Hello,

We hire out equipment to plastering contractors who fit out schools, offices and shops. Skilled plasterers are scarce, so we need an automatic wall plastering machine that one person can run: it spreads mortar up the wall and leaves it smooth. We would take 300 a year.

Clear heights run from 3.1 m to 4.5 m. We may not drill or fix anything to the building. Each strip should be at least 0.9 m wide, with a coat up to 25 mm thick, flat within 4 mm under a 2 m straightedge. We can finish up to 300 mm by hand at floor and ceiling. The machine carries 100 kg of mortar, and our mixes press back on the smoothing tool with up to 600 N. Once it is set up, going up and down a 3 m wall should take less than a minute.

It has to weigh 320 kg or less, because the site hoist takes it with two men, and it must roll through openings 800 mm wide. Supply is single-phase 230 V through a 16 A IEC 60309 connector, with a rating of 1.5 kW. It will live in wet cement, grit and dust.

The operator must be able to stop it from the floor wherever it is on the wall. If the power fails, nothing may drop or come loose.

We can pay 7,500 euros a machine. You are a sheet-metal and welding shop with two welders, and we will put no more than 20,000 euros into outside tooling.

Could you send us a proposal?

Regards,
Purchasing, plant hire

---

**What the wall pushes back with**

The hard case is 600 N on the trowel just under a 4.5 m ceiling, about 4.2 m up. That is 600 × 4.2 = 2.5 kN m of overturning. A free-standing machine with wheels 443 mm apart front to back would need 2,520 / (0.443 × 9.81) = 580 kg, even with all its weight over the far wheels. The limit is 320 kg, so the machine has to brace itself between floor and ceiling.

A single mast would be lighter, but a lump under one end of a 1 m trowel would twist it, and the coat would vary from end to end. Two masts, 946 mm over their outer faces, take that twist as a pair of forces.

**Clamping without drilling**

A foot pump feeds a 20 mm ram on each mast: π/4 × 20² × 5 MPa = 1.57 kN. At the ceiling each pad holds 300 N sideways, which needs friction of 0.2, or 0.27 if the pressure sinks to the accumulator's lower limit of 3.5 MPa. If one end of the blade took it all, one pad would need 0.38 to 0.55: grip on dusty ceilings must be measured, and the rams enlarged if it falls short. A check valve and a spring accumulator keep the load on without power. Electric clamps would work too, but they cost two more drives and their controls.

A screw actuator in each mast foot lifts the machine off its castors and levels it. While levelling, each carries (290 + 100) × 9.81 / 2 + 1,570 = 3.5 kN if the weight is shared equally, against 4 kN rated. When the carriage meets the ceiling during a stroke, one foot can take about 0.7 kN more, within its 5.3 kN peak. Slides on the mast heads move ±96 mm to plumb the masts.

**From 3.1 to 4.5 m with one set of masts**

Bolt-on mast lengths would have to be lifted and lined up overhead at every change of height. Instead an extension slides in a hooked pocket in the back of each mast. It rises 2,200 mm in steps of 100, and the ram's 120 mm stroke bridges a step. A hand winch raises it: 24 kg on a 24 mm drum radius and a 100 mm crank takes about 57 N. The crank is 2.4 m up and the lock pin 2.6 m, so setting the height still takes a step. Nobody should crank from a step: the winch must come down to chest height, and a sprung pin be drawn by cord from the floor and show from there whether it is home, because the hand winch alone cannot hold the lift's pull. The rope's way past the crossbar, and the coiled cable's past the winch, are to be worked out. Motors here would spend money on something done once a room.

A 12 mm pin locks the extension. It carries half the lift's 3.5 kN limit, the ram and the extension's weight, about 3.6 kN. The mast's rear web, 6.7 mm thick, sees 3,600 × 61.5 / 44.3 = 5.0 kN through the pin's leverage, or 62 MPa in bearing. If one rope took the whole pull, the pin would carry 5.3 kN and the web 92 MPa.

Mast and extension are 6063-T6 extrusions. The same sections in steel would add about 107 kg and break the weight limit. Folded steel could be thinner, but it would not give track, hose duct, actuator cell and pocket in one piece. A bar turned end for end becomes the other hand, so two dies serve all four profiles, which keeps the tooling down.

**Lifting on two ropes**

The carriage, tray and trowel are estimated at 151 kg. With mortar that is 251 × 9.81 = 2.5 kN. A winch in the base, with ropes over the mast heads, would double the load on the heads. The winch therefore rides in the carriage and climbs two 5 mm ropes hung from the heads. Both drums sit on one keyed shaft, so the sides rise together.

The 1.5 kW motor gives 10 N m. Through 50:1 at 0.9 efficiency, on the top rope layer of 57.5 mm radius, that is 7.8 kN. The inverter limits the pull to 3.5 kN. If one rope took all of it, a 15 kN rope would still have a factor of 4.3. The 20 N m brake holds about 2.8 N m.

Eight nylon rollers guide the carriage. Four run in the fixed masts and four in the extensions, with flared entries where one set takes over.

**Getting mortar into the wedge**

At 150 mm/s, a 25 mm coat 1 m wide uses 3.75 l/s. A belt 664 mm wide at 50 mm/s delivers that from a layer 113 mm deep, and near the trowel the side flaps stand about 130 mm above the belt. A pump and hose would feed more evenly, but would cost more and need flushing after each stop.

With 1,000 N on the bed and friction of 0.6, the belt needs 600 × 0.0264 = 16 N m. The gearmotor gives 25 through equal gears. Near the top a latch opens and gas springs tip the tray 35° to empty it.

**A trowel that sets itself upright**

Going up, the trowel leans back 20° and its heel lays the coat. Coming down, it stands 3° the other way and its top edge smooths. A powered tilt would need an actuator and position control. Here the ceiling pushes a rod down 57 mm, which snaps a toggle 5° past centre. With the wall's 600 N acting 91 mm above the pivot, the links carry about 550 N between them, or 1.2 kN if it all meets the top edge, almost in line with the cranks. Tripping is estimated at up to 740 N, still to be tested. With full mortar, 2.5 + 0.74 kN leaves 0.26 of the 3.5 for the blade's drag on the wall, still to be measured; with the tray emptied first, 1.3 kN is left.

**Two welders, six machines a week**

Welding is kept to the base, carriage, tray, trowel, crossbar, some covers and small brackets. Most of these are sawn tube and laser-cut plate, and the rest of the machine screws on, mostly into rivet nuts where walls are thin. The blade, the tray's sheet metal and the guide strips, which meet both mortar and rubbing, are stainless 304. The gear case and track shoes are printed PA12, which needs no tool. The level boxes justify one small mould and have 1° of draft.

Castors, pump, rams, actuators, gearmotors, gas springs, ropes and switchgear are bought.

**Power on a moving carriage**

The inlet, breaker, inverter and 24 V supply ride in the carriage, on the panel and in a gasketed box behind it. A coiled cable runs to each mast. The panel has a stop button but travels up the wall, so the emergency stop sits on the left mast, a little over 1 m up. Either stop drops the contactor and closes the brake, while the rams stay loaded. The oil hose is coiled too, to follow the extension.

**Building and reaching things**

Base first, then masts, then the finished carriage lowered in from above, then extensions, level boxes and crossbar. The winch goes in from below. Taking it out is a workshop job: the carriage leaves the masts first, then the floor pan and drums come off. The electrical box slides out to the front.

**Check against the brief**

- Heights 3.1 to 4.5 m: met. The geometry covers 2.8 to 5.1 m.
- Nothing fixed to the building: met.
- Strip: met, 1,000 mm.
- Coat: met for setting, up to 30 mm. One 100 kg fill, about 56 l, gives 13 mm over a 4.5 m wall, so thicker coats there need a second fill. A full 25 mm needs one at 3.1 m too.
- Flatness: to be tested. Using the extension's section alone (0.98 × 10⁶ mm⁴) over the full span, 300 × 4,500³ / (48 × 70,000 × 0.98 × 10⁶) = 8.3 mm at mid-height, of which about 3 mm shows under a 2 m straightedge. With all 600 N on one mast, 6 mm would show, against the 4 allowed, so the extension must be stiffened unless the mast's share proves enough.
- Hand finishing: missed at the floor. Mortar is laid from 231 mm up, or 266 with the feet fully out, but the top edge that smooths it on the way down stops at 441 to 476 mm. At the ceiling the blade reaches to 180 mm, but how well it fills the last band as it swings upright is to be tested. The smoothing edge cannot drop the missing 476 − 300 = 176 mm, because the trowel would meet the base's rear tube and castors. Instead the trowel must lean back again at the bottom and rise empty by 476 − 266 = 210 mm, so that its heel smooths this band, and be set upright by hand before it comes down; the finish is to be tested. The trip's 740 N on a 52 mm arm means up to 960 N at the reset handle, 40 mm from its shaft, so it needs a longer lever. Or will you finish the lowest 480 mm by hand?
- Mortar, 100 kg: lift and belt drive are sized for it; how it heaps is to be tested. On the 363 mm of belt between the rollers alone, 56 l would stand about 230 mm deep, well above the flaps, so part of it has to lie in the wedge at the wall; how much fits there is to be worked out.
- 600 N on the trowel: the toggle is sized for it; the pads' grip and the bending are open, as above.
- Time on a 3 m wall: met. The first stroke after set-up has to find the ceiling, and at 40 mm/s all the way up it would miss: 2,380 / 40 + 2,380 / 150 = 75 s. It therefore runs at full speed until the carriage's top is at 2.7 m, just under the lowest ceiling the machine fits, so that only 300 mm and the trip rod's 57 are slow: 2,023 / 150 + 357 / 40 + 2,380 / 150 = 38 s. Later strokes slow down 100 mm under the ceiling and take about 35 s.
- Mass: 290 kg by estimate, against 320; to be weighed, with the changes below.
- 800 mm opening: met in width, about 690 mm deep, rolled sideways. Missed at an ordinary door's height: the machine stands 2.8 m high, and the masts must first be parted at 1,835 mm and the rams and cable guards taken off, which takes tools. How high are your openings, and the hoist's cage? Below 2.8 m, the mast and extension joints, ram brackets and cable guards need hand-worked clamps, and the upper lengths a way down without being lifted overhead; stiffness and cost are to be worked out.
- Supply and 1.5 kW: met. At its limit the lift gives 3.5 kN × 0.172 m/s = 0.60 kW on the top rope layer, and the 24 V supply gives at most 0.36 kW, which leaves 0.54 kW for losses.
- Stop from the floor: missed in a left-hand corner, where the mast's stop button ends 5 mm from the side wall. It must face the operator instead.
- Holding without power: met, by the brake, check valves and self-locking feet.
- Wet cement and grit: to be tested. Wet mortar attacks the aluminium masts, so they must be washed daily. Each drum's rim is 136 mm across, which stands 8 mm over the top layer of rope and runs 1.6 mm from a nylon guide roller; 138 mm would leave 0.6, which swelling nylon could close. Soaked nylon swells 2 to 3%: about 1 mm on the 47 mm rollers, which have 0.8 mm of play in their tracks and would jam. They must be acetal.
- Price and tooling: not costed; to be quoted against 7,500 and 20,000 euros. Hand winches, the foot pump, one lift motor, the ceiling-tripped toggle and shared dies serve them.
- 300 a year: not shown. Each machine gets a third of a welder's week; the welding has to be timed.
- One operator: missed until the height can be set from the floor.

**Next**

Not yet in the model that follows:

1. Setting the height from the floor; holds up release.
2. Second pass at the floor, and mast joints; your answers decide whether they hold it up.
3. Stop button facing the operator, and acetal rollers; both hold up release.

design.py (build123d, millimetres) builds the pieces and their assembly, and ends with product, the parts list, where each made piece names the folder of its shop programs. Its other words: bodies: what moves as one, the first standing still; joins: how the copies of a body hold; joints: a tree, each at 0 in the pose drawn; stops: copies that meet at the end of a range; loops: pins that close a linkage; couples: gears, screws, belts and cables; followers: pushed along until they touch; rolls: how it runs on the floor; springs: their two ends; cables: drawn only; order: each copy with the way it comes from, and how far; show: about six seconds of the product at work; along: threaded on before the wire is fixed; limbs: a latch, tab or flap that bends as part of its piece; carries: the load of its use; yearly: how many are made in a year; spec: the ratings, loads, sizes and flows of such a product; drives: what moves each axis; tools: tool points with their payload; unit: two parts of one bought reducer or screw. Part 1 of 6:

FILE: design.py
"""Twin-mast wall plastering machine. X runs along the wall, Y toward it; Y = 0 is the masts' front face. Pairs are sized on the right side."""

from contextlib import contextmanager
from functools import cache
from math import acos, asin, atan2, cos, degrees, dist, pi, radians, sin, sqrt, tan

from build123d import *


# Stock sheet and bar, and clearance holes by thread
T15, T19, T30, T48, T64, T79, T95, T127 = 1.52, 1.9, 3.04, 4.76, 6.35, 7.94, 9.53, 12.7
INCH = 25.4
CLEAR = {3: 3.4, 4: 4.5, 5: 5.5, 6: 6.6, 8: 9, 10: 11}
PITCH = {3: 0.5, 4: 0.7, 5: 0.8, 6: 1, 8: 1.25, 10: 1.5}
RIVET_HOLE, RIVET_LONG = {4: 6, 5: 7, 6: 9}, {4: 7.5, 5: 8.5, 6: 10}  # flush rivet nuts, as set
TUBE_WALL, VENT = 3, 5
GROMMETS = COVER_GROMMET, POST_GROMMET, MAST_GROMMET = (12, 2), (14, 3), (20, 5)  # hole and wall

# Base
BASE_TUBE = 1.5 * INCH
CASTOR_HIGH, CASTOR_WHEEL, CASTOR_TRAIL, CASTOR_PLATE = 152, 125, 35, 88
CASTOR_HOLES = [(x, y) for x in (-33, 33) for y in (-33, 33)]
FRONT_CASTOR = (345, -108)
REAR_CASTOR = (404, 335)
BASE_UNDER = CASTOR_HIGH + T95
BASE_Z, BASE_TOP = BASE_UNDER + BASE_TUBE / 2, BASE_UNDER + BASE_TUBE
BASE_FRONT, BASE_REAR = -88, 343
BASE_FACE = BASE_FRONT - BASE_TUBE / 2
FRONT_TUBE_LONG, REAR_TUBE_LONG, SIDE_TUBE_LONG = 970, 900, BASE_REAR - BASE_FRONT - BASE_TUBE
CASTOR_BLOCK, CRUSH_TUBE = 1.75 * INCH, INCH / 2
GAUGE_X, GAUGE_Y, GAUGE_Z = 270, 440, 90  # two screws meet a 30 mm straightedge at the wall and set the coat, up to 30 thick
PROP_X, PROP_Y, PROP_LEAN, PROP_GAP = 458, -128, 30, 26.4
PROP_TAIL, PROP_TUBE, PROP_SCREW, PROP_TIP, PROP_TIP_TOP = 14, 135, 38, 13 / 16 * INCH, 105
PROP_LOCK, PROP_PIN, PROP_PLUG, PROP_STUD, PROP_SET = 22, 42, (30, 98), 68, (-7, 31)  # a pin locks the prop; its tip sets from 7 in to 15 out, and unscrews
PROP_PIN_AT = (-PROP_LOCK * sin(radians(PROP_LEAN)), -PROP_LOCK * cos(radians(PROP_LEAN)))
HOSE, HOSE_TIES = 7, (-166, -221)
PROP_REACH = round((BASE_Z - (PROP_TIP / 2 - 3) * sin(radians(PROP_LEAN))) / cos(radians(PROP_LEAN)), 1)

# Foot pump and pedal, from the pedal's pivot
PEDAL_AT = (197, 12, 262)
PUMP_TOP = BASE_UNDER - PEDAL_AT[2]
PUMP_BOLTS = [(x, BASE_FRONT - PEDAL_AT[1]) for x in (-28, 28)]
PLUNGER_Y, BARREL_TOP, LEVER_HALF, PLUNGER_HEAD = -52, -88, 12, 12
PEDAL_SPRING = dict(wire=2.5, outer=27, active_coils=7, free_length=78, fitted_length=-BARREL_TOP - LEVER_HALF - PLUNGER_HEAD)
PEDAL_TOE, TREAD_ROOT, TREAD_RISE = -112, (-98, 12), 52
PEDAL_SWING = degrees(asin((PEDAL_AT[2] - BASE_TOP) / dist((0, 0), (PEDAL_TOE, LEVER_HALF))) - atan2(LEVER_HALF, -PEDAL_TOE))
RELEASE_AT = (8, -117, -160)

# Masts; u runs outward from the inner face
MAST_X, MAST_WIDE, MAST_DEEP, MAST_WALL = 423, 50, 180, 5
MAST_OUT = MAST_X + MAST_WIDE
OUTER_WALL = (MAST_WIDE - MAST_WALL, MAST_WIDE)
MAST_FOOT, MAST_JOINT = 78, 1835
MAST_TOP = 2740
TRACK_WIDE, FRONT_TRACK, REAR_TRACK, TRACK_DEEP, REAR_TRACK_DEEP = 48, 32, 145, 14.3, 19
FRONT_WALL = FRONT_TRACK - TRACK_WIDE / 2
DUCT_U, CELL, CELL_Y, POCKET_Y, SLIDE_PLAY = 18, 38.6, 80, 106, 0.4
CELL_U = OUTER_WALL[0] - CELL / 2
FLARE, FLARE_LONG, FLARE_CUT = 2.5, 30, 12  # leads the rollers into a track's open end
FLARE_LINES = [[(side * ((TRACK_WIDE - FLARE_CUT) / 2 + FLARE * k), FLARE_LONG * (k - 1)) for k in (-0.2, 1.2)] for side in (1, -1)]
KEY_BOLTS = [88 + 19 * k for k in range(4)]
KEY_PROUD = 8  # keeps the key's welds clear of the mast
KEY_THICK, KEY_DEEP, KEY_TOP, NUT_BAR = TRACK_DEEP + KEY_PROUD, 1.875 * INCH, 197, 5 / 8 * INCH
SOLE_SCREWS = [(DUCT_U + NUT_BAR / 2, FRONT_TRACK + y) for y in (-14, 14)]
FOOT_SCREWS = [(-14, 26), (14, 26)]
HOSE_AT = (40, FRONT_TRACK)
HOSE_Z, FOOT_LEAD_Z = 1000, 1150
MAST_OUTLETS = [(CELL_Y, FOOT_LEAD_Z), (HOSE_AT[1] + 8, HOSE_Z)]
SPLICE, SPLICE_SCREWS = 1.5 * INCH, (-110, -40, 40, 110)
TRACK_SCREWS = (1500, MAST_JOINT - 20, MAST_JOINT + 20, 2180)
KEYHOLES, KEYHOLE_U, KEYHOLE_D, KEYHOLE_SLOT, KEYHOLE_LONG = (2300, 2660), 28, 13, 7.5, 30
GUARD_FOOT, GUARD_TOP, GUARD_WIDE = 680, 2250, 37
GUARD_SCREWS = [(16, z) for z in (760, 1200, 1640, 2150)]
GUARD_SLOTS, GUARD_SLOT = (1540, 2032), 110
PAD_D, PAD_HIGH, SOLE, FOOT_CLEAR = 70, 12, 6, 5
FOOT_RANGE = [-10, 40]

# Units on the masts' outer sides; places are (y, z), but HEAD_CLIP is (u, z) on the extension's rear face
EAR = 2
STATION, STATION_AT, STATION_BUTTONS = (68, 106, 53), (142, 1055), 24
JUNCTION, JUNCTION_AT = (40, 60, 22), (82, 1080)
INCLINOMETER, INCLINOMETER_AT = (36, 44, 16), (CELL_Y, 1270)
CLIP_REACH, CLIP_HIGH, COIL_CLIP, LEAD_CLIP, HEAD_CLIP = 10, 4.5, (72, 1000), (140, 1590), (10, 2580)

# Mast extensions
EXTENSION_FOOT, EXTENSION_TRAVEL, EXTENSION_STEP = 95, 2200, 100
SHOE, SHOE_SCREWS = 15, [(14, 112.5), (25.5, 174)]
EXTENSION_BACK, REBATE_U, REBATE_Y, HOLLOW_U, HOLLOW_Y = 181, 24, 114, (27, 40.2), (125.7, 164.3)
LOCK_U, LOCK_Z, LOCK_HOLE, LOCK_PIN, LOCK_FREE = 33.5, 2585, 12.3, 139, 40
LOCK_HOLES = [LOCK_Z - z for z in range(0, EXTENSION_TRAVEL + 1, EXTENSION_STEP)]
SCALLOP, SCALLOP_CLEAR = 80, 1
STOP_U, STOP_Y, STOP_Z = 37, 110.2, 170
CATCH_Z = STOP_Z + EXTENSION_TRAVEL + 5 + 3
STRIP_WIDE, STRIP_PITCH, STRIP_END = 44, 163, 22
LOWER_STRIP_SCREWS = [MAST_JOINT - STRIP_END - STRIP_PITCH * k for k in range(11)]
UPPER_STRIP_SCREWS = [MAST_JOINT + STRIP_END + STRIP_PITCH * k for k in range(6)]
HEAD_SCREWS = [(18, 114), (8, 175), (24, 174)]
GIB_Z, GIB_LONG, GIB_PLAY = MAST_TOP - 25, 6, 0.1

# A hand winch with a load brake raises each extension: its rope runs through the mast, over a sheave and down the rebate
CORD, CORD_U, CORD_Y, EYE_Z, EYE_THICK, EYE_LONG = 3, 30.5, 110.5, 109, 3, 42
SHEAVE, SHEAVE_RIM, SHEAVE_WIDE, SHEAVE_GROOVE, SHEAVE_HUB, SHEAVE_BORE, SHEAVE_FLOOR = 40, 44, 8, 4, (7, 49.5), 46, 25
SHEAVE_AT = (CORD_Y - SHEAVE / 2, 2434)
SHEAVE_SCREWS = [(-6, z) for z in (-31, 31)]
CORD_Z = SHEAVE_AT[1] + SHEAVE / 2
WINCH_MEAN, WINCH_CRANK, WINCH_BASE, WINCH_SCREWS = 48, 100, 4, (-41, 41)
WINCH_AT = (-42, CORD_Z - WINCH_MEAN / 2)

# Ceiling rams and their plumb slides
RAM_U, RAM_Y, RAM_Z, RAM_STROKE, RAM_BARREL, RAM_CLOSED = 70, 58, 1822, 120, 205, 220  # the stroke spans one step of the pin
RAM_SWITCH = RAM_BARREL - 32  # opens 2 before the end of the stroke
CEILING = 2800
PUSH_ROD, PUSH_ROD_LONG = 0.75 * INCH, CEILING - SOLE - PAD_HIGH - RAM_Z - RAM_CLOSED
RAM_LUG, RAM_LUG_HIGH, RAM_BEAM_LONG = 5 / 8 * INCH, 19, 144
RAM_FACE = EXTENSION_BACK + T95
RAM_BOLTS = [(10, z) for z in (1748, 1784, 1820)]
ACCUMULATOR_SCREWS = [(-24, 12), (24, 12)]
PLUMB_TRAVEL = 96  # 2 degrees each way under the lowest ceiling, 1.2 under the highest
PLUMB_AT, PLUMB_LONG, PLUMB_WIDE, PLUMB_BASE, PLUMB_HIGH, PLUMB_MOTOR = (38, 128), 256, 40, 6, 26, (110, -72)
PLUMB_SCREWS = [(u, y) for u in (-14, 14) for y in (-110, 30)]
PLUMB_ARM_SCREWS = [(u, y) for u in (-13, 13) for y in (-13, 13)]
PLUMB_ARM_Z = MAST_TOP + T95 + PLUMB_HIGH + T48 / 2

# Level boxes
LEVEL_WIDE, LEVEL_DEEP, LEVEL_HIGH, LEVEL_WALL, LEVEL_CORNER, LEVEL_LID, DRAFT = 48, 32, 135, 2.5, 4, 3, 1
LEVEL_X, LEVEL_Z, LEVEL_EARS, LEVEL_GLAND = MAST_OUT + 2 * T19 + LEVEL_WIDE / 2, 1300, (-77, 77), 19
LEVEL_GASKET, SQUEEZED = 1.5, 2 / 3  # foam is pressed to this share of its thickness
LEVEL_LID_Z = LEVEL_DEEP + SQUEEZED * LEVEL_GASKET
LEVEL_SCREWS = [(0, -38), (0, 38)]
LID_SCREWS = [(x, y) for x in (-20, 20) for y in (-63.5, 63.5)]
LEVEL_BOARD, LEVEL_BOARD_Z = (41, 110), 10
LEVEL_BOARD_HOLES = [(x, y) for x in (-16, 16) for y in (-50, 50)]
LEVEL_BUTTONS, DISPLAY_AT, DISPLAY = [(-5, -12), (-5, -32)], (0, 16), (32, 16)
BOARD, BOARD_HOLE = 1.6, 3.2

# Crossbar
BAR_Y, BAR_Z, BAR_X, BAR_WALL, BAR_FLOAT = -221, 1718, MAST_X + MAST_WIDE / 2, 2, 1.5
BAR_ARM_LONG = -BAR_Y - INCH / 2 - T48
BAR_SCREWS = [(x, s * z) for x in (-13, 13) for s in (-1, 1) for z in (32, 53, 74)]
STRUT, STRUT_RISE, STRUT_SPAN = 7 / 8 * INCH, 41, 188
STRUT_LONG = STRUT_SPAN / cos(radians(STRUT_RISE))

# Carriage frame; places on its sides are (y, z)
FRAME_FRONT, LOW_RAIL, TOP_RAIL = -95, 230, 412
FRAME_UNDER, FRAME_TOP, FRONT_RAIL = LOW_RAIL - INCH / 2, TOP_RAIL + INCH / 2, FRAME_FRONT + INCH / 2
POST_IN, POST_WIDE, POST_DEEP = 332, 3 * INCH, 1.5 * INCH
POST_X, POST_Y = POST_IN + POST_WIDE / 2, FRAME_FRONT + POST_DEEP / 2
POST_HOLE, POST_HOLES = 11, [(348, 360), (348, 390)]
POST_PLUG, POST_PLUG_HIGH, LANDING_GAP = 1.25 * INCH, 18, 3
POST_PLUG_X, POST_PLUG_Z = POST_IN + POST_WIDE - TUBE_WALL - POST_PLUG / 2, FRAME_UNDER + POST_PLUG_HIGH / 2
POST_PLUG_Y = FRAME_FRONT + TUBE_WALL + POST_PLUG / 2
SIDE_IN = 375
SIDE_OUT = SIDE_IN + T95
MID_RAIL, REAR_RAIL, DECK_RAIL, RAIL_SCREW = 82, 335, 127, 315
NOTCH, NOTCH_TOP = (168, 226), 307
CLEAR_FLAP, FLAP_SCREWS = 1, [-232 + 87.5 * k for k in range(5)]
FACE_SCREWS, HASP_X = (-280, 133, 241), -64
SOCKET_AT, LEAD_HOLE = (360, 276), (320, 257)
SWITCH_X, SWITCH_Z, SWITCH_SCREWS = 375, 392, [(0, -22), (0, 14)]
FLOOR_SENSOR_X, FLOOR_SENSOR_GAP, TOP_SENSOR_GAP, SENSOR_LONG = 275, 6, 4, 75
OVERTRAVEL_AT, OVERTRAVEL, OVERTRAVEL_GLAND, SWITCH_FREE = (88, 380), 4, (88, 300), 2
SPLIT_AT = (40, 312)  # a junction box inside each side plate
ROLLERS = [(y, z) for y in (FRONT_TRACK, REAR_TRACK) for z in (240, 400)]
ROLLER_D, ROLLER_X = 47.2, MAST_X - 6.4
ROLLER_FLANGE, ROLLER_RIM, ROLLER_LONG = 56, 5.4, 20.2  # its end runs 0.4 off the guide strip, its flange 1 off the mast
ROLLER_SHIM = 2  # 0 to 4, peeled to suit the two weldments
BEARING_BORE, BEARING_D, BEARING_WIDE = 15, 35, 11  # 6202
ROLLER_SEAT, BEAD_BORE, BEAD_LONG = BEARING_D - 0.09, 34.2, 1  # the bearing snaps in behind a bead, which keeps the roller on when damp swells it
ROLLER_UNDERCUT = [(BEAD_BORE / 2, BEAD_LONG - 0.4), (ROLLER_SEAT / 2, BEAD_LONG), (ROLLER_SEAT / 2, BEAD_LONG + BEARING_WIDE)]
LIFT_TRAVEL = MAST_TOP + EXTENSION_TRAVEL - ROLLERS[-1][1] - ROLLER_FLANGE / 2
PAN_UNDER = FRAME_UNDER - T19
HOUSING = dict(x=(-300, 149), y=(20, 320), deep=143)
STEP_HOUSING = dict(x=(151, 292), y=(62, 320), deep=70)
SPLASH_WIDE, SPLASH_SCREWS, SPLASH_SLOT = 660, (-200, 200), (120, 14, 76)

# Winch
DRUM_AT, DRUM_X, DRUM_WIDE, DRUM_CORE, DRUM_FLANGE, DRUM_CHEEK, ROPE = (222, 300), 386, 34, 80, 136, 3.5, 5
DRUM_MEAN, ROPE_STOP, ROPE_START, ROPE_SCREW = DRUM_CORE + 4 * ROPE, 10.8, 9.5, 29
ROPE_AT = (DRUM_X + DRUM_WIDE / 2, DRUM_AT[0] - DRUM_CORE / 2 - 3.5 * ROPE)
SHAFT_D, SHAFT_HALF, SHAFT_SLOT = 25, DRUM_X + DRUM_WIDE, 28
KEY_WIDE, KEY_HIGH, KEY_SEAT, KEYWAY_TOP, DRUM_KEY, REDUCER_KEY = 8, 7, 8.5, 15.8, 28, 70  # DIN 6885 A 8 x 7
BEARING_BOLTS, BEARING_EAR, BEARING_SCREW, COLLAR_SCREW = [(-49.5, 0), (49.5, 0)], 16, 34.5, 14  # oval flange unit 205
REDUCER_X, REDUCER_WIDE, MOTOR_DROP = 140, 105, 112
REDUCER_BOLTS = [(y, z) for y in (-34, 34) for z in (-34, 34)]
FIRST_STAGE, SECOND_STAGE = (8, 50), (8, 64)
COUNTER_AT = (-32.7, -64.1)
KEYS = [(-ROPE_AT[0], DRUM_KEY), (REDUCER_X - REDUCER_WIDE / 2, REDUCER_KEY), (ROPE_AT[0], DRUM_KEY)]
GUARD_POSTS, GUARD_POST = [(52, -66), (52, 66)], 50
KEEPER, KEEPER_WIDE, KEEPER_WRAP, KEEPER_END = DRUM_FLANGE / 2 + 1.5, 46.5, 176, 21

# Control panel and electrical box
FACE_Y = FRAME_FRONT - T19
PANEL_X, PANEL_Z, PANEL_PROUD = (-246, 116), (238, 373), 12
PANEL_Y = FACE_Y - PANEL_PROUD
BUTTONS = [(-156 + 42 * k, 326) for k in range(6)]
BUTTON_HOLE = 22.3  # IEC 60947-5-1
INLET_AT, INLET_SCREWS = (-208, 307), [(x, z) for x in (-27, 27) for z in (-34, 34)]  # IEC 60309, 16 A
PLUG_AT, PLUG_LEAN = (-31, -28), 16
PANEL_EARTH = (-150, 268)
BREAKER_AT, BREAKER_SCREWS = (-71, 276), [(-37, 0), (37, 0)]
BOX_X, BOX_BACK, BOX_UNDER, BOX_TOP, BOX_LIP, GASKET = (-242, 112), 105, LOW_RAIL + INCH / 2, 366, 16, 3
BOX_FLOOR, BOX_FRONT, BOX_LID_Z = BOX_UNDER + T19, FRAME_FRONT + SQUEEZED * GASKET, BOX_TOP + SQUEEZED * GASKET
BOX_MOUTH = (BOX_X[0] + 3, BOX_X[1] - 3), (BOX_FLOOR + 2, BOX_TOP - 4)
MOUNT_TOP, MOUNT_SCREWS = BOX_FLOOR + T48, [(-150, 50), (34, 50)]
FAN, FAN_AT, FAN_DEEP, FILTER_DEEP, FAN_SCREWS = 80, (22, 304), 25, 6, [(y, z) for y in (-35.75, 35.75) for z in (-35.75, 35.75)]
BOX_SCREWS = [(-222, FRONT_RAIL), (92, FRONT_RAIL)]
BOX_LID_SCREWS = [(x, y) for x in (BOX_X[0] - 10, BOX_X[1] + 10) for y in (-50, 85)]
BOX_GLANDS = [(-120 + 32 * k, 338) for k in range(7)]
INVERTER_AT, SUPPLY_AT, CONTACTOR_AT, EARTH_AT = (-194, 19), (-122, 18), (-68, 30), (-150, -62)
INVERTER, SUPPLY, CONTACTOR, MOUNT_EAR, EARTH_TAG = (68, 132, 102), (43, 130, 86), (45, 58, 57), 4, 2
FUSE_HOLDER, FUSE_AT = (20, 36, 22), (-66, 86)  # lies along X
CONTROLLER, CONTROLLER_AT, STANDOFF = (130, 100), (34, 12), 8
CONTROLLER_HOLES = [(x, y) for x in (-60, 60) for y in (-45, 45)]

# Tray and feed belt
TRAY_AT, TAIL_Y, TRAY_TIP = (338, 463), -25, 35  # tipped, the flaps stay clear of the coat
CHEEK_IN = 358
CHEEK_OUT = CHEEK_IN + T48
BELT_ROLLER, ROLLER_TUBE, BELT_ROLLER_WALL, BELT_HALF, BELT = 2 * INCH, 1.75 * INCH, 3, 332, 2
TUBE_HALF, HUB_OUT, HUB_PLUG, TAKE_UP = 322, 354, 14, 12
TAKE_UP_LUG, TAKE_UP_COLLAR, TAKE_UP_Y = INCH / 2, 0.75 * INCH, 6
HUB_LONG, HUB_SEAT = HUB_OUT - TUBE_HALF, BEARING_D - 0.01
MODULE, TEETH, GEAR_WIDE, BACKLASH = 2, 29, 12, 0.2
FEED_AT = (TRAY_AT[0] - MODULE * TEETH * sin(radians(15)), TRAY_AT[1] - MODULE * TEETH * cos(radians(15)))
FEED_X, FEED_SHAFT, PINION_HUB, PINION_LONG, PINION_SCREW = 322, 12, 50, 25, 6
PINION_KEY, PINION_KEY_SEAT, PINION_KEYWAY = 4, 3.5, 7.8  # DIN 6885 A 4 x 4
GEAR_GUARD_SCREWS = [(308, 447), (354, 447)]
GEAR_CASE, GEAR_CASE_WALL, GEAR_CASE_GAP, CHEEK_CHIN = 69, 2.5, 0.3, TRAY_AT[1] - 23
GEAR_CASE_SCREWS = [(8, -37), (-27, -27), (-28, 41)]
FEED_SCREWS = [(y, z) for y in (-14, 14) for z in (-14, 14)]
TAIL_FACE, TAIL_UNDER, TAIL_KNEE, TAIL_TOP, TAIL_RADIUS, SHEETING = -100, 428, 447, 494, 3, 1.5
APRON_SCREWS, APRON_SCREW_Z = [170 * k for k in range(-2, 3)], 436
SKIRT_Y, SKIRT_LONG, SKIRT_Z, SKIRT_SCREWS, SKIRT_SCREW_Z = 181, 382, 498, (-70, 0, 70), 11
SEAL, SEAL_WIDE = 8, 14  # pressed 0.4 on to the belt
UNDER_PAN, UNDER_PAN_Z, UNDER_PAN_SCREWS = (-28, 230), 431, [(40, 444), (215, 444)]
FLAP_FRONT, FLAP_FOLD, FLAP_SPREAD, FLAP_CURL, FLAP_SHEET = 30, 285, 58, 62, 3
FEELER, FEELER_Z, FEELER_FRONT, FEELER_BACK, FEELER_SCREWS = 0.75 * INCH, 486, -125, 12, (-48, -2)
FEELER_X = CHEEK_OUT + FEELER / 2
FEELER_WHEEL, FEELER_AXLE = 45, (-52, 22)
REST_Y, TRIGGER_Y = -76, -107
LATCH_AT, LATCH_TRAVEL, LATCH_SCREWS = (-48, 410), 12, (-18, 82)
LATCH_NOSE, LATCH_TAIL, LATCH_ROD, LATCH_KNOB_THREAD = 6, 70 - LATCH_TRAVEL, 355, 12
TIP_STUD = (275, 372)
GAS_LOW, GAS_HIGH, GAS_X = (112, 232), (195, 412), CHEEK_IN - 10
BUSH_D, BUSH_FLANGE, PIVOT = 20, 2.5, 15
TRUNNION_LONG = round(SIDE_OUT + BUSH_FLANGE + 0.6 - CHEEK_OUT, 1)

# Trowel, from its pivot, and its toggle
TROWEL_AT = (415, 250)
TROWEL_SHUT, TROWEL_OPEN = -3, 20
BLADE_LONG, BLADE_BACK, BLADE_Z = 1000, 22, (-18, 193)
BLADE_MID = sum(BLADE_Z) / 2
BLADE_HEEL = -30  # lays the coat going up; the top edge presses it 1.4 thinner coming down
SCRAPER, SCRAPER_Z, SCRAPER_LIP = 3, 172, 34.3
BEAM_HIGH, BEAM_Z, BEAM_BACK = 4 * INCH, 91, BLADE_BACK - INCH
BLADE_SCREWS = [(205 * k, BEAM_Z + z) for k in range(-2, 3) for z in (-36, 36)]
END_PLATE_X = (474, 565)
END_SCREWS = [(486, z) for z in (-80, 80)]
VIBRATOR_LONG, VIBRATOR_BASE, VIBRATOR_FOOT, VIBRATOR_AXIS = 176, (110, 90), 5, 33
VIBRATOR_SCREWS = [(x, z) for x in (-44, 44) for z in (-36, 36)]
ROCKER_AT, CRANK_X, CRANK, CRANK_HALF, CRANK_SHUT, LUG_AT = (296, 340), 463, 50, 12, 0, (8, 102)
CRANK_TAIL, TAIL_ANGLE, TRIP_ARM, TRIP_ANGLE = 40, 55, 52, -50
CRANK_OUT = CRANK_X + T95
BEAM_HALF = CRANK_OUT - T64
ROCKER_FLAT, ROCKER_HALF, SPACER_TUBE, SPACER_WALL = 4.8, CRANK_X + 9, 0.75 * INCH, 1.5
ROCKER_EAR, ROCKER_EAR_GAP = 16, 1.5  # an ear of the reducer plate steadies the shaft between the side plates
STOP_POST, STOP_POST_FOOT, STOP_RADIUS = 16, 22, 48
SPRING_PIN, SPRING_PIN_LONG, SPRING_RADIUS, SHOULDER = INCH / 2, 18.5, 88, 10
SPRING_POST_LONG = round(CRANK_OUT + SPRING_PIN_LONG - SIDE_OUT, 1)
LINK_X = CRANK_OUT + SHOULDER / 2
SPRING_X = LINK_X + SPRING_PIN_LONG
TRIP_AT, TRIP_ROD, TRIP_LONG, TRIP_FOOT, TRIP_PIN = (449, 338), INCH / 2, 299, 5, 6
TRIP_SOLE, TRIP_ROLLER, TRIP_ROLLER_WIDE, TRIP_SPACER = 24, 22, 7, 9  # the roller is a 608
TRIP_GUIDE, TRIP_GUIDE_WALL, TRIP_GUIDE_Z, TRIP_GUIDE_SCREWS = (3 * INCH, 2 * INCH), T48, 421, (-11, 11)


def polar(centre, radius, angle):
    return centre[0] + radius * cos(radians(angle)), centre[1] + radius * sin(radians(angle))


def heading(a, b):
    return degrees(atan2(b[1] - a[1], b[0] - a[0]))


def swung(point, centre, angle):
    return polar(centre, dist(point, centre), heading(centre, point) + angle)


def shifted(points, by, sign=1):
    return [(p[0] + sign * by[0], p[1] + sign * by[1], *p[2:]) for p in points]


def seen_from(datum, points):
    return shifted(points, datum, -1)


def ears(at, size):
    """Where the two screws of a boxed unit stand."""
    return [(at[0], at[1] + way * (size[1] / 2 + 6)) for way in (-1, 1)]


# The toggle lies 5 degrees past centre when the trowel is upright, with the crank's trip arm on a post. Leaning, the trowel's beam lies on the side plates.
LUG_SHUT, LUG_OPEN = (swung(shifted([LUG_AT], TROWEL_AT)[0], TROWEL_AT, angle) for angle in (TROWEL_SHUT, TROWEL_OPEN))
KNEE_AT = polar(ROCKER_AT, CRANK, CRANK_SHUT)
LINK, OPEN_SPAN = dist(KNEE_AT, LUG_SHUT), dist(ROCKER_AT, LUG_OPEN)
CRANK_SWING = heading(ROCKER_AT, LUG_OPEN) + degrees(acos((CRANK**2 + OPEN_SPAN**2 - LINK**2) / (2 * CRANK * OPEN_SPAN))) - CRANK_SHUT
STOP_ANGLE = degrees(asin((CRANK_HALF + STOP_POST / 2) / STOP_RADIUS))
STOP_AT = polar(ROCKER_AT, STOP_RADIUS, CRANK_SHUT + TRIP_ANGLE - STOP_ANGLE)
TRIP_ROLLER_AT = polar(ROCKER_AT, TRIP_ARM, CRANK_SHUT + TRIP_ANGLE)
TRIP_Z, TRIP_STROKE = TRIP_ROLLER_AT[1] + TRIP_ROLLER / 2, swung(TRIP_ROLLER_AT, ROCKER_AT, CRANK_SWING)[1] - TRIP_ROLLER_AT[1]
TOP_SENSOR_X, TOP_SENSOR_AT = TRIP_AT[0] - TRIP_SOLE / 2 - TOP_SENSOR_GAP, (TRIP_AT[1], round(TRIP_Z) + 2)
SPRING_PIN_AT = polar(ROCKER_AT, CRANK_TAIL, CRANK_SHUT + TAIL_ANGLE)
SPRING_POST_AT = polar(ROCKER_AT, SPRING_RADIUS, CRANK_SHUT + TAIL_ANGLE + CRANK_SWING / 2 + 180)
BEAM_LAND = [swung(point, TROWEL_AT, TROWEL_OPEN) for point in shifted([(BEAM_BACK, 28), (BEAM_BACK, 136)], TROWEL_AT)]
TIP_STOP = swung(TIP_STUD, TRAY_AT, -TRAY_TIP - 2 * degrees(asin(6.5 / dist(TIP_STUD, TRAY_AT))))  # two M8 heads meet
FUSE_SCREWS = [swung(ear, FUSE_AT, 90) for ear in ears(FUSE_AT, FUSE_HOLDER)]
GAS_SHUT = dist(GAS_LOW, GAS_HIGH)
GAS_STROKE = dist(GAS_LOW, swung(GAS_HIGH, TRAY_AT, -TRAY_TIP)) - GAS_SHUT + 4


# ---------------------------------------------------------------- Features

CUT = Mode.SUBTRACT
SIDE = Plane.YZ
FRONT = Plane.XZ


def outline(points, plane=Plane.XY):
    """A sketch through corners (u, v), rounded where one is (u, v, radius)."""
    with BuildSketch(plane, mode=Mode.PRIVATE) as sketch:
        Polygon(*[p[:2] for p in points], align=None)
        for u, v, radius in (p for p in points if len(p) == 3):
            fillet(sketch.vertices().sort_by_distance((u, v, 0))[0], radius)
    return sketch.sketch


def oblong(u, v, radius=0):
    return [(a, b, radius)[:3 if radius else 2] for a, b in ((u[0], v[0]), (u[1], v[0]), (u[1], v[1]), (u[0], v[1]))]


def about(size, middle=0):
    return middle - size / 2, middle + size / 2


def square_to(axis, at):
    """The plane square to an axis, in the two other coordinates, and that axis."""
    return {"x": (SIDE.offset(at), (1, 0, 0)), "y": (FRONT.offset(-at), (0, 1, 0)), "z": (Plane.XY.offset(at), (0, 0, 1))}[axis]


def prism(points, axis, span, mode=Mode.ADD):
    plane, way = square_to(axis, min(span))
    extrude(outline(points, plane), abs(span[1] - span[0]), dir=way, mode=mode)


def block(x, y, z, mode=Mode.ADD):
    prism(oblong(x, y), "z", z, mode)


def rounds(d, axis, span, points=((0, 0),), mode=Mode.ADD):
    plane, way = square_to(axis, min(span))
    with BuildSketch(plane, mode=Mode.PRIVATE) as sketch:
        with Locations(*points):
            Circle(d / 2)
    extrude(sketch.sketch, abs(span[1] - span[0]), dir=way, mode=mode)


def holes(d, axis, span, points=((0, 0),)):
    rounds(d, axis, span, points, CUT)


def tapers(low, high, points, mode=Mode.ADD):
    """Upright cones between two (diameter, z)."""
    with Locations(*[(x, y, (low[1] + high[1]) / 2) for x, y in points]):
        Cone(low[0] / 2, high[0] / 2, high[1] - low[1], mode=mode)


def slot(d, a, b, axis, span, mode=CUT):
    plane, way = square_to(axis, min(span))
    with BuildSketch(plane, mode=Mode.PRIVATE) as sketch:
        with Locations(((a[0] + b[0]) / 2, (a[1] + b[1]) / 2)):
            SlotCenterToCenter(dist(a, b), d, rotation=heading(a, b))
    extrude(sketch.sketch, abs(span[1] - span[0]), dir=way, mode=mode)


def hexagon(flats, axis, span, centre=(0, 0), mode=Mode.ADD):
    prism([polar(centre, flats / sqrt(3), 60 * k) for k in range(6)], axis, span, mode)


def countersinks(plane, points, through):
    """Holes for ISO 10642 M5 screws."""
    with Locations(*[plane.location * Pos(*p) for p in points]):
        CounterSinkHole(CLEAR[5] / 2, 5.6, through, 90)


def tube(u, v, axis, span, wall=TUBE_WALL):
    prism(oblong(about(u), about(v), wall), axis, span)
    prism(oblong(about(u - 2 * wall), about(v - 2 * wall)), axis, span, CUT)


def turned(profile, mode=Mode.ADD):
    """Revolves (radius, z) about Z."""
    revolve(outline(profile, FRONT), Axis.Z, mode=mode)


def sleeve(outer, inner, z0, z1):
    turned(oblong((inner / 2, outer / 2), (z0, z1)))


def panel(plane, points, t):
    extrude(outline(points, plane), t, dir=plane.z_dir)
    return plane


def flange(plane, a, b, t, angle, shape, radius=None):
    """Bends a flange off the edge a-b of a panel that lies to the left of it. shape: its flat length, or corners (outward, along). Gives the flange's plane."""
    p, q, up, radius = plane.from_local_coords(a), plane.from_local_coords(b), plane.z_dir, radius or t
    along = (q - p).normalized()
    axis = Axis(p + up * (t + radius), -along) if angle > 0 else Axis(p - up * radius, along)
    revolve(outline(oblong((0, dist(a, b)), (0, t)), Plane(p, along, along.cross(up))), axis, abs(angle))
    turn = Axis((0, 0, 0), axis.direction)
    beyond = Plane(axis.position + (p - axis.position).rotate(turn, abs(angle)), along.cross(up).rotate(turn, abs(angle)), up.rotate(turn, abs(angle)))
    return panel(beyond, shape if isinstance(shape, list) else oblong((0, shape), (0, dist(a, b))), t)


def pan(plane, u, v, deep, t):
    """A tray folded up on four sides, whose walls meet at the corners for welding; u, v and deep are outside sizes."""
    (u0, u1), (v0, v1) = ((low + 2 * t, high - 2 * t) for low, high in (u, v))
    wall, lap = deep - 2 * t, t + 0.3
    panel(plane, oblong((u0, u1), (v0 + 0.5, v1 - 0.5)), t)
    panel(plane, oblong((u0 + 0.5, u1 - 0.5), (v0, v1)), t)
    for a, b in (((u0 + 0.5, v0), (u1 - 0.5, v0)), ((u1, v0 + 0.5), (u1, v1 - 0.5)), ((u1 - 0.5, v1), (u0 + 0.5, v1)), ((u0, v1 - 0.5), (u0, v0 + 0.5))):
        long = dist(a, b)
        flange(plane, a, b, t, 90, [(0, 0), (1, -lap), (wall, -lap), (wall, long + lap), (1, long + lap), (0, long)])


def cut_teeth(span):
    """Involute gaps, 20 degrees, with a tooth on +X."""
    pitch = MODULE * TEETH / 2
    base, root = pitch * cos(radians(20)), pitch - 1.25 * MODULE
    unrolled = lambda r: degrees(tan(acos(base / r)) - acos(base / r))
    half = lambda r: 90 / TEETH + degrees(BACKLASH / 2 / pitch) - unrolled(pitch) + unrolled(r)
    radii = [base + (pitch + 1.2 * MODULE - base) * k / 4 for k in range(5)]
    with BuildSketch(mode=Mode.PRIVATE) as gap:
        with BuildLine():
            upper, lower = ([polar((0, 0), r, side * half(r)) for r in radii] for side in (1, -1))
            Spline(*upper)
            Spline(*lower)
            Line(upper[-1], lower[-1])
            Polyline(upper[0], polar((0, 0), root, half(base)), polar((0, 0), root, -half(base)), lower[0])
        make_face()
    with BuildSketch(Plane.XY.offset(span[0]), mode=Mode.PRIVATE) as gaps:
        with PolarLocations(0, TEETH, 180 / TEETH):
            add(gap.sketch)
    extrude(gaps.sketch, span[1] - span[0], dir=(0, 0, 1), mode=CUT)


def other_hand(piece):
    with BuildPart() as part:
        add(piece.mirror(SIDE))
    return part.part


# ---------------------------------------------------------------- Base

@cache
def make_front_tube():
    with BuildPart() as part:
        tube(BASE_TUBE, BASE_TUBE, "x", about(FRONT_TUBE_LONG))
        holes(CRUSH_TUBE + 0.3, "z", about(BASE_TUBE), [(PEDAL_AT[0] + x, 0) for x, _ in PUMP_BOLTS])
    return part.part


@cache
def make_rear_tube():
    with BuildPart() as part:
        tube(BASE_TUBE, BASE_TUBE, "x", about(REAR_TUBE_LONG))
    return part.part


@cache
def make_side_tube():
    with BuildPart() as part:
        tube(BASE_TUBE, BASE_TUBE, "y", about(SIDE_TUBE_LONG))
        holes(VENT, "z", (-BASE_TUBE, 0))
    return part.part


@cache
def make_castor_block():
    with BuildPart() as part:
        block(about(CASTOR_PLATE), about(CASTOR_BLOCK), about(BASE_TUBE))
    return part.part


@cache
def make_castor_seat():
    with BuildPart() as part:
        prism(oblong(about(CASTOR_PLATE), about(CASTOR_PLATE), 4), "z", (0, T95))
        holes(8, "z", (0, T95), CASTOR_HOLES)
    return part.part


@cache
def make_crush_tube():  # round each pump bolt
    with BuildPart() as part:
        sleeve(CRUSH_TUBE, CRUSH_TUBE - 2 * SPACER_WALL, 0, BASE_TUBE)
    return part.part


@cache
def make_gauge_hanger():
    with BuildPart() as part:
        prism([(-20, -18, 12), (20, -18, 12), (20, BASE_Z + 14 - GAUGE_Z, 3), (-20, BASE_Z + 14 - GAUGE_Z, 3)], "y", (0, T95))
        holes(10, "y", (0, T95))
    return part.part


@cache
def make_mast_key():  # stands in the foot of the mast's front track; both keys are faced after welding
    with BuildPart() as part:
        block(about(KEY_THICK), about(KEY_DEEP), (0, KEY_TOP - MAST_FOOT))
        holes(CLEAR[10], "x", about(KEY_THICK), [(0, z - MAST_FOOT) for z in KEY_BOLTS])
    return part.part


@cache
def make_prop_lug():
    with BuildPart() as part:
        prism([(BASE_FACE - PROP_Y, -15), (BASE_FACE - PROP_Y, 15), (-12, 15, 6), (-26, -23, 8), (-9, -34, 8)], "x", about(T48))
        holes(8.3, "x", about(T48), [(0, 0), PROP_PIN_AT])
    return part.part


@cache
def make_prop():
    with BuildPart() as part:
        tube(INCH, INCH, "z", (-PROP_TUBE, PROP_TAIL), BAR_WALL)
        holes(8.2, "x", about(INCH), [(0, 0), (0, -PROP_LOCK)])
        holes(CLEAR[5], "y", about(INCH), [(0, -PROP_SCREW)])
    return part.part


@cache
def make_prop_tip():
    with BuildPart() as part:
        r, long = PROP_TIP / 2, PROP_REACH - PROP_TIP_TOP
        turned([(0, 0), (r - 3, 0), (r, 3), (r, long - 1), (r - 1, long), (0, long)])
        holes(10, "z", (long - 26, long))
    return part.part


@cache
def make_prop_plug():  # the nut for the tip's stud
    with BuildPart() as part:
        rounds(PROP_TIP, "z", (-PROP_PLUG[1], -PROP_PLUG[0]))
        holes(10, "z", (-PROP_PLUG[1], -PROP_SCREW - 14))
        holes(5, "y", about(PROP_TIP), [(0, -PROP_SCREW)])
    return part.part


@cache
def make_pedal_lever():
    with BuildPart() as part:
        nose = polar(TREAD_ROOT, 76, 180 - TREAD_RISE)
        prism([(24, -LEVER_HALF), (24, LEVER_HALF, 6), TREAD_ROOT, nose, polar(nose, 8, 270 - TREAD_RISE), (PEDAL_TOE, 4), (PEDAL_TOE, -LEVER_HALF)], "x", about(T127))
        holes(10.1, "x", about(T127))
    return part.part


@cache
def make_pedal_tread():
    with BuildPart() as part:
        strap = panel(Plane.XY, oblong(about(44), (-78, 0)), T48)
        flange(strap, (-22, -78), (22, -78), T48, -TREAD_RISE, [(0, 0), (22, 0, 4), (22, 44, 4), (0, 44)], 5)
    return part.part


@cache
def make_pedal_spring():
    with BuildPart() as part:
        sleeve(PEDAL_SPRING["outer"], PEDAL_SPRING["outer"] - 2 * PEDAL_SPRING["wire"], 0, PEDAL_SPRING["fitted_length"])
    return part.part


# ---------------------------------------------------------------- Masts

def mast_section():
    """Outline and voids: the front track, a hose duct, a square cell, and a hooked pocket for the extension."""
    wall, track = OUTER_WALL[0], about(TRACK_WIDE, FRONT_TRACK)
    hook = [(32, MAST_DEEP), (32, MAST_DEEP - 10), (36, MAST_DEEP - 10), (36, MAST_DEEP - 4), (wall, MAST_DEEP - 4)]
    lip = [(wall, POCKET_Y), (4, POCKET_Y), (4, REBATE_Y), (0, REBATE_Y)]
    rim = [(0, 0), (MAST_WIDE, 0), (MAST_WIDE, MAST_DEEP), *hook, *lip, (0, track[1]), (TRACK_DEEP, track[1]), (TRACK_DEEP, track[0]), (0, track[0])]
    return rim, [oblong((DUCT_U, wall), track), oblong(about(CELL, CELL_U), about(CELL, CELL_Y))]


def extension_section():
    """Outline and void: the rear track, a rebate for the winch rope and the stop screws, and a groove for the mast's hook."""
    play, track = SLIDE_PLAY, about(TRACK_WIDE, REAR_TRACK)
    wall, front = OUTER_WALL[0] - play, POCKET_Y + play
    nose = [(0, REBATE_Y + play), (4 + play, REBATE_Y + play), (4 + play, front), (REBATE_U, front), (REBATE_U, REBATE_Y), (wall, REBATE_Y)]
    hook = [(wall, MAST_DEEP - 4 - play), (36 + play, MAST_DEEP - 4 - play), (36 + play, MAST_DEEP - 10 - play), (32 - play, MAST_DEEP - 10 - play), (32 - play, EXTENSION_BACK)]
    rim = [*nose, *hook, (0, EXTENSION_BACK), (0, track[1]), (REAR_TRACK_DEEP, track[1]), (REAR_TRACK_DEEP, track[0]), (0, track[0])]
    return rim, [oblong(HOLLOW_U, HOLLOW_Y)]


def extrusion(section, span):
    prism(section[0], "z", span)
    for void in section[1]:
        prism(void, "z", span, CUT)


def mast_length(span):
    extrusion(mast_section(), span)
    holes(CLEAR[8], "x", OUTER_WALL, [(CELL_Y, MAST_JOINT + z) for z in SPLICE_SCREWS])
    holes(5, "x", OUTER_WALL, GUARD_SCREWS)
    countersinks(Plane((TRACK_DEEP, FRONT_TRACK, 0), (0, -1, 0), (-1, 0, 0)), [(0, z) for z in TRACK_SCREWS], DUCT_U - TRACK_DEEP)


def extension_length(span, screws):
    extrusion(extension_section(), span)
    holes(CLEAR[5], "x", (REAR_TRACK_DEEP, HOLLOW_U[0]), [(REAR_TRACK, z) for z in screws[:2]])
    holes(5, "x", (REAR_TRACK_DEEP, HOLLOW_U[0]), [(REAR_TRACK, z) for z in screws[2:]])
    holes(LOCK_HOLE, "y", (REBATE_Y, HOLLOW_Y[0]), [(LOCK_U, z) for z in LOCK_HOLES])


def guide_strip(span, screws):
    block((0, T48), about(STRIP_WIDE), span)
    countersinks(SIDE.offset(T48), [(0, z) for z in screws], T48)


@cache
def make_right_lower_mast():
    with BuildPart() as part:
        mast_length((MAST_FOOT, MAST_JOINT))
        holes(CLEAR[10], "x", (TRACK_DEEP, DUCT_U), [(FRONT_TRACK, z) for z in KEY_BOLTS])
        holes(5, "y", (0, FRONT_WALL), shifted(BAR_SCREWS, (MAST_WIDE / 2, BAR_Z)))
        holes(4, "x", OUTER_WALL, [(MAST_DEEP - LEVEL_GLAND, LEVEL_Z + z) for z in LEVEL_EARS])
        holes(4, "x", OUTER_WALL, [*ears(JUNCTION_AT, JUNCTION), *ears(INCLINOMETER_AT, INCLINOMETER), COIL_CLIP, LEAD_CLIP])
        holes(MAST_GROMMET[0], "x", OUTER_WALL, MAST_OUTLETS)
    return part.part


@cache
def make_left_lower_mast():
    with BuildPart() as part:
        add(make_right_lower_mast().mirror(SIDE))
        holes(4, "x", [-u for u in OUTER_WALL], ears(STATION_AT, STATION))
    return part.part


@cache
def make_right_upper_mast():
    with BuildPart() as part:
        mast_length((MAST_JOINT, MAST_TOP))
        for line in FLARE_LINES:
            slot(FLARE_CUT, *shifted(line, (FRONT_TRACK, MAST_TOP)), "x", (0, TRACK_DEEP))
        holes(LOCK_HOLE, "y", (0, POCKET_Y), [(LOCK_U, LOCK_Z)])
        holes(6, "x", OUTER_WALL, [(STOP_Y, CATCH_Z)])
        holes(8, "x", OUTER_WALL, [(REAR_TRACK, GIB_Z)])
        holes(18, "y", (0, CELL_Y - CELL / 2), [(CORD_U, CORD_Z)])
        holes(6, "y", (0, FRONT_WALL), [(CORD_U, WINCH_AT[1] + z) for z in WINCH_SCREWS])
        holes(SHEAVE_BORE, "x", (SHEAVE_FLOOR, MAST_WIDE), [SHEAVE_AT])
        holes(8.1, "x", (0, SHEAVE_FLOOR), [SHEAVE_AT])
        holes(5, "x", OUTER_WALL, shifted(SHEAVE_SCREWS, SHEAVE_AT))
        for z in KEYHOLES:  # for a second crossbar
            slot(KEYHOLE_SLOT, (KEYHOLE_U, z), (KEYHOLE_U, z + KEYHOLE_LONG), "y", (0, FRONT_WALL))
            holes(KEYHOLE_D, "y", (0, FRONT_WALL), [(KEYHOLE_U, z)])
    return part.part


@cache
def make_left_upper_mast():
    return other_hand(make_right_upper_mast())


@cache
def make_right_lower_extension():
    with BuildPart() as part:
        extension_length((EXTENSION_FOOT, MAST_JOINT), LOWER_STRIP_SCREWS)
        holes(5, "z", (EXTENSION_FOOT, EXTENSION_FOOT + 16), SHOE_SCREWS)
        holes(6, "y", (REBATE_Y, HOLLOW_Y[0]), [(STOP_U, STOP_Z), (CORD_U, EYE_Z)])
        holes(8, "y", (REAR_TRACK, EXTENSION_BACK), RAM_BOLTS)
    return part.part


@cache
def make_left_lower_extension():
    return other_hand(make_right_lower_extension())


@cache
def make_right_track_shoe():  # leads the rollers into the extension's track and on to its strip, and wipes the mast's pocket
    with BuildPart() as part:
        half, floor = TRACK_WIDE / 2, REAR_TRACK_DEEP - T48
        prism(extension_section()[0], "z", (-SHOE, 0))
        prism(shifted([(-half - FLARE, -SHOE), (half + FLARE, -SHOE), (half, 0), (-half, 0)], (REAR_TRACK, 0)), "x", (0, REAR_TRACK_DEEP), CUT)
        prism([(floor + FLARE, -SHOE), (REAR_TRACK_DEEP, -SHOE), (REAR_TRACK_DEEP, 0), (floor, 0)], "y", about(TRACK_WIDE + 2 * FLARE, REAR_TRACK))
        countersinks(Plane((0, 0, -SHOE), (0, 1, 0), (0, 0, -1)), [at[::-1] for at in SHOE_SCREWS], SHOE)
    return part.part


@cache
def make_left_track_shoe():
    return other_hand(make_right_track_shoe())


@cache
def make_right_upper_extension():
    with BuildPart() as part:
        extension_length((MAST_JOINT, MAST_TOP), UPPER_STRIP_SCREWS)
        holes(5, "z", (MAST_TOP - 21, MAST_TOP), HEAD_SCREWS)
        holes(4, "y", (REAR_TRACK, EXTENSION_BACK), [HEAD_CLIP])
    return part.part


@cache
def make_left_upper_extension():
    return other_hand(make_right_upper_extension())


@cache
def make_lower_guide_strip():
    with BuildPart() as part:
        guide_strip((EXTENSION_FOOT + 0.25, MAST_JOINT - 0.25), LOWER_STRIP_SCREWS)
    return part.part


@cache
def make_upper_guide_strip():
    with BuildPart() as part:
        guide_strip((MAST_JOINT + 0.25, MAST_TOP - 1), UPPER_STRIP_SCREWS)
    return part.part


@cache
def make_mast_splice():
    with BuildPart() as part:
        block(about(SPLICE), about(SPLICE), about(300))
        holes(8, "x", about(SPLICE), [(0, z) for z in SPLICE_SCREWS])
    return part.part


@cache
def make_track_splice():  # in the hose duct; keeps the front track flush across the joint
    with BuildPart() as part:
        block(about(T64), about(SPLICE), (TRACK_SCREWS[0] - 15, TRACK_SCREWS[-1] + 15))
        holes(5, "x", about(T64), [(0, z) for z in TRACK_SCREWS])
    return part.part


@cache
def make_sheave():
    with BuildPart() as part:
        (near, far), rim, root = (u - CORD_U for u in SHEAVE_HUB), SHEAVE_RIM / 2, (SHEAVE - CORD) / 2
        half = [(8, SHEAVE_WIDE / 2), (rim, SHEAVE_WIDE / 2), (rim, SHEAVE_GROOVE / 2), (root, SHEAVE_GROOVE / 2)]
        turned([(4.1, near), (8, near), *[(r, -z) for r, z in half], *reversed(half), (8, far), (4.1, far)])
    return part.part


@cache
def make_sheave_cover():  # carries the sheave's pin
    with BuildPart() as part:
        prism(oblong(about(52), about(80), 6), "z", (0, T48))
        holes(7.98, "z", (0, T48))
        countersinks(Plane.XY.offset(T48), SHEAVE_SCREWS, T48)
    return part.part


@cache
def make_extension_splice():  # scalloped for the lock pin's tip
    with BuildPart() as part:
        block(about(T127), about(SPLICE), about(420))
        for z in (z - MAST_JOINT for z in LOCK_HOLES if abs(z - MAST_JOINT) < 210):
            holes(SCALLOP, "x", about(T127), [(LOCK_PIN + SCALLOP_CLEAR - REAR_TRACK - SCALLOP / 2, z)])
        holes(5, "x", about(INCH), [(0, z - MAST_JOINT) for z in LOWER_STRIP_SCREWS[:2] + UPPER_STRIP_SCREWS[:2]])
    return part.part


@cache
def make_nut_bar():
    with BuildPart() as part:
        block(about(NUT_BAR), about(1.75 * INCH), (0, 90))
        holes(10, "x", about(NUT_BAR), [(0, z - MAST_FOOT) for z in KEY_BOLTS])
        holes(6, "z", (0, 18), [(0, y - FRONT_TRACK) for _, y in SOLE_SCREWS])
    return part.part


@cache
def make_sole_plate():
    with BuildPart() as part:
        prism(oblong((0.5, MAST_WIDE), (0, 118), 2), "z", about(T79))
        holes(CELL, "z", about(T79), [(CELL_U, CELL_Y)])
        slot(11, HOSE_AT, (MAST_WIDE, HOSE_AT[1]), "z", about(T79))
        holes(CLEAR[6], "z", about(T79), SOLE_SCREWS)
        holes(6, "z", about(T79), shifted(FOOT_SCREWS, (CELL_U, CELL_Y)))
    return part.part

@cache
def make_right_head_plate():
    with BuildPart() as part:
        rope, out, back = (ROPE_AT[0] - MAST_X, ROPE_AT[1]), PLUMB_AT[0] + PLUMB_WIDE / 2, EXTENSION_BACK + 4
        prism([(-8, 0, 4), (out, 0, 4), (out, back, 4), (rope[0] - 14, back, 8), (rope[0] - 14, OVERTRAVEL_AT[0] - 14, 8), (-8, 48, 6)], "z", (0, T95))
        holes(CLEAR[8], "z", (0, T95), [rope])
        holes(5, "z", (0, T95), shifted(PLUMB_SCREWS, PLUMB_AT))
        countersinks(Plane.XY.offset(T95), HEAD_SCREWS, T95)
    return part.part


@cache
def make_left_head_plate():
    return other_hand(make_right_head_plate())


@cache
def make_plumb_arm():  # guides the push rod under its pad
    with BuildPart() as part:
        u, y = RAM_U - PLUMB_AT[0], RAM_Y - PLUMB_AT[1]
        prism([(-21, 21, 4), (-21, -21, 8), (u - 19, y - 17, 12), (u + 17, y - 17, 15), (u + 17, y + 20, 15), (21, 21, 4)], "z", about(T48))
        holes(PUSH_ROD + 0.65, "z", about(T48), [(u, y)])
        holes(CLEAR[5], "z", about(T48), PLUMB_ARM_SCREWS)
    return part.part


@cache
def make_right_cable_guard():
    with BuildPart() as part:
        root = 2 * T19
        face = panel(FRONT.offset(-T19), [(root, GUARD_FOOT), (root + 8, GUARD_FOOT), (GUARD_WIDE, GUARD_FOOT + 24, 3), (GUARD_WIDE, GUARD_TOP, 3), (root, GUARD_TOP)], T19)
        flange(face, (root, GUARD_TOP), (root, GUARD_FOOT), T19, -90, 22)
        for z in GUARD_SLOTS:
            block((0, 6), (0, 6), about(GUARD_SLOT, z), CUT)
        holes(CLEAR[5], "x", (0, T19), GUARD_SCREWS)
    return part.part


@cache
def make_left_cable_guard():
    return other_hand(make_right_cable_guard())


@cache
def make_pad():
    with BuildPart() as part:
        turned([(5, 0), (PAD_D / 2 - 0.5, 0), (PAD_D / 2, 0.5), (PAD_D / 2, 6), (16, 10), (14, PAD_HIGH), (5, PAD_HIGH)])
    return part.part


@cache
def make_pad_sole():
    with BuildPart() as part:
        rounds(PAD_D - 2, "z", (0, SOLE))
    return part.part


@cache
def make_push_rod():
    with BuildPart() as part:
        rounds(PUSH_ROD, "z", (0, PUSH_ROD_LONG))
        holes(10, "z", (0, 26))
        holes(10, "z", (PUSH_ROD_LONG - 26, PUSH_ROD_LONG))
    return part.part


@cache
def make_ram_plate():
    with BuildPart() as part:
        prism([(1 - RAM_U, -88, 4), (20, -88, 8), (20, -24, 8), (33, -8, 8), (33, 28, 8), (1 - RAM_U, 28, 4)], "y", about(T95))
        holes(35, "y", about(T95))
        holes(5, "y", about(T95), ACCUMULATOR_SCREWS)
        holes(CLEAR[8], "y", about(T95), seen_from((RAM_U, RAM_Z), RAM_BOLTS))
    return part.part


@cache
def make_ram_beam():
    with BuildPart() as part:
        tube(INCH, 2 * INCH, "y", (-RAM_BEAM_LONG, 0))
    return part.part


@cache
def make_ram_lug():
    with BuildPart() as part:
        block(about(RAM_LUG), about(INCH), (-RAM_LUG_HIGH, 12))
        holes(7.98, "x", about(RAM_LUG))
    return part.part


def level_shell(inset, mode=Mode.ADD):
    rim = Plane((0, 0, LEVEL_DEEP), (1, 0, 0), (0, 0, -1))
    extrude(outline(oblong(about(LEVEL_WIDE - 2 * inset), about(LEVEL_HIGH - 2 * inset), LEVEL_CORNER - inset), rim), LEVEL_DEEP - inset, taper=DRAFT, mode=mode)


def gland_seats():
    reach = LEVEL_HIGH / 2 - (LEVEL_DEEP - LEVEL_GLAND) * tan(radians(DRAFT))
    return [Pos(0, way * reach, LEVEL_GLAND) * Rot(-way * (90 + DRAFT), 0, 0) for way in (1, -1)]


@cache
def make_level_case():
    with BuildPart() as part:
        level_shell(0)
        level_shell(LEVEL_WALL, CUT)
        fillet(part.faces().filter_by(Plane.XY).sort_by(Axis.Z)[1].edges(), 0.8)
        for top, deep, places in ((LEVEL_DEEP, 10, LID_SCREWS), (LEVEL_BOARD_Z, 8.5, LEVEL_BOARD_HOLES)):
            tapers((6 + 0.02 * top, 1), (6, top), places)
            tapers((2.25, top - deep), (2.45, top), places, CUT)
        tapers((3.4, 0), (2.9, LEVEL_DEEP - 12), LID_SCREWS, CUT)
        with Locations(*gland_seats()):
            Cylinder(12.3 / 2, 3 * LEVEL_WALL, mode=CUT)
        holes(CLEAR[4], "z", (0, LEVEL_WALL), LEVEL_SCREWS)
    return part.part


@cache
def make_level_bracket():
    with BuildPart() as part:
        root, (low, high), ear = -LEVEL_WIDE / 2, about(LEVEL_HIGH), LEVEL_EARS[1] + 8 - LEVEL_HIGH / 2
        back = panel(Plane.XY.offset(-T19), [(root, low), (2 - root, low, 4), (2 - root, high, 4), (root, high)], T19)
        wing = [(0, 0), (8, 0), (8, -ear, 3), (27, -ear, 3)]
        flange(back, (root, high), (root, low), T19, 90, [*wing, *[(p[0], LEVEL_HIGH - p[1], *p[2:]) for p in reversed(wing)]])
        holes(4, "z", (-T19, 0), LEVEL_SCREWS)
        holes(CLEAR[4], "x", (2 * root, root), [(y, LEVEL_GLAND) for y in LEVEL_EARS])
    return part.part


@cache
def make_level_gasket():
    with BuildPart() as part:
        x, y, span = LEVEL_WIDE / 2 - 3, LEVEL_HIGH / 2 - 3, (0, LEVEL_GASKET)
        prism(oblong(about(LEVEL_WIDE), about(LEVEL_HIGH), LEVEL_CORNER), "z", span)
        prism([(x - 7, -y), (x, 7 - y), (x, y - 7), (x - 7, y), (7 - x, y), (-x, y - 7), (-x, 7 - y), (7 - x, -y)], "z", span, CUT)
        holes(3, "z", span, LID_SCREWS)
    return part.part


@cache
def make_level_lid():
    with BuildPart() as part:
        prism(oblong(about(LEVEL_WIDE), about(LEVEL_HIGH), LEVEL_CORNER), "z", (0, LEVEL_LID))
        prism(oblong(about(DISPLAY[0] + 0.6, DISPLAY_AT[0]), about(DISPLAY[1] + 0.6, DISPLAY_AT[1])), "z", (0, LEVEL_LID), CUT)
        holes(12.3, "z", (0, LEVEL_LID), LEVEL_BUTTONS)
        holes(CLEAR[3], "z", (0, LEVEL_LID), LID_SCREWS)
    return part.part


@cache
def make_level_board():
    with BuildPart() as part:
        block(about(LEVEL_BOARD[0]), about(LEVEL_BOARD[1]), (0, BOARD))
        holes(BOARD_HOLE, "z", (0, BOARD), LEVEL_BOARD_HOLES)
    return part.part


# ---------------------------------------------------------------- Crossbar

@cache
def make_crossbar():
    with BuildPart() as part:
        tube(INCH, INCH, "x", about(2 * BAR_X + INCH), BAR_WALL)
    return part.part
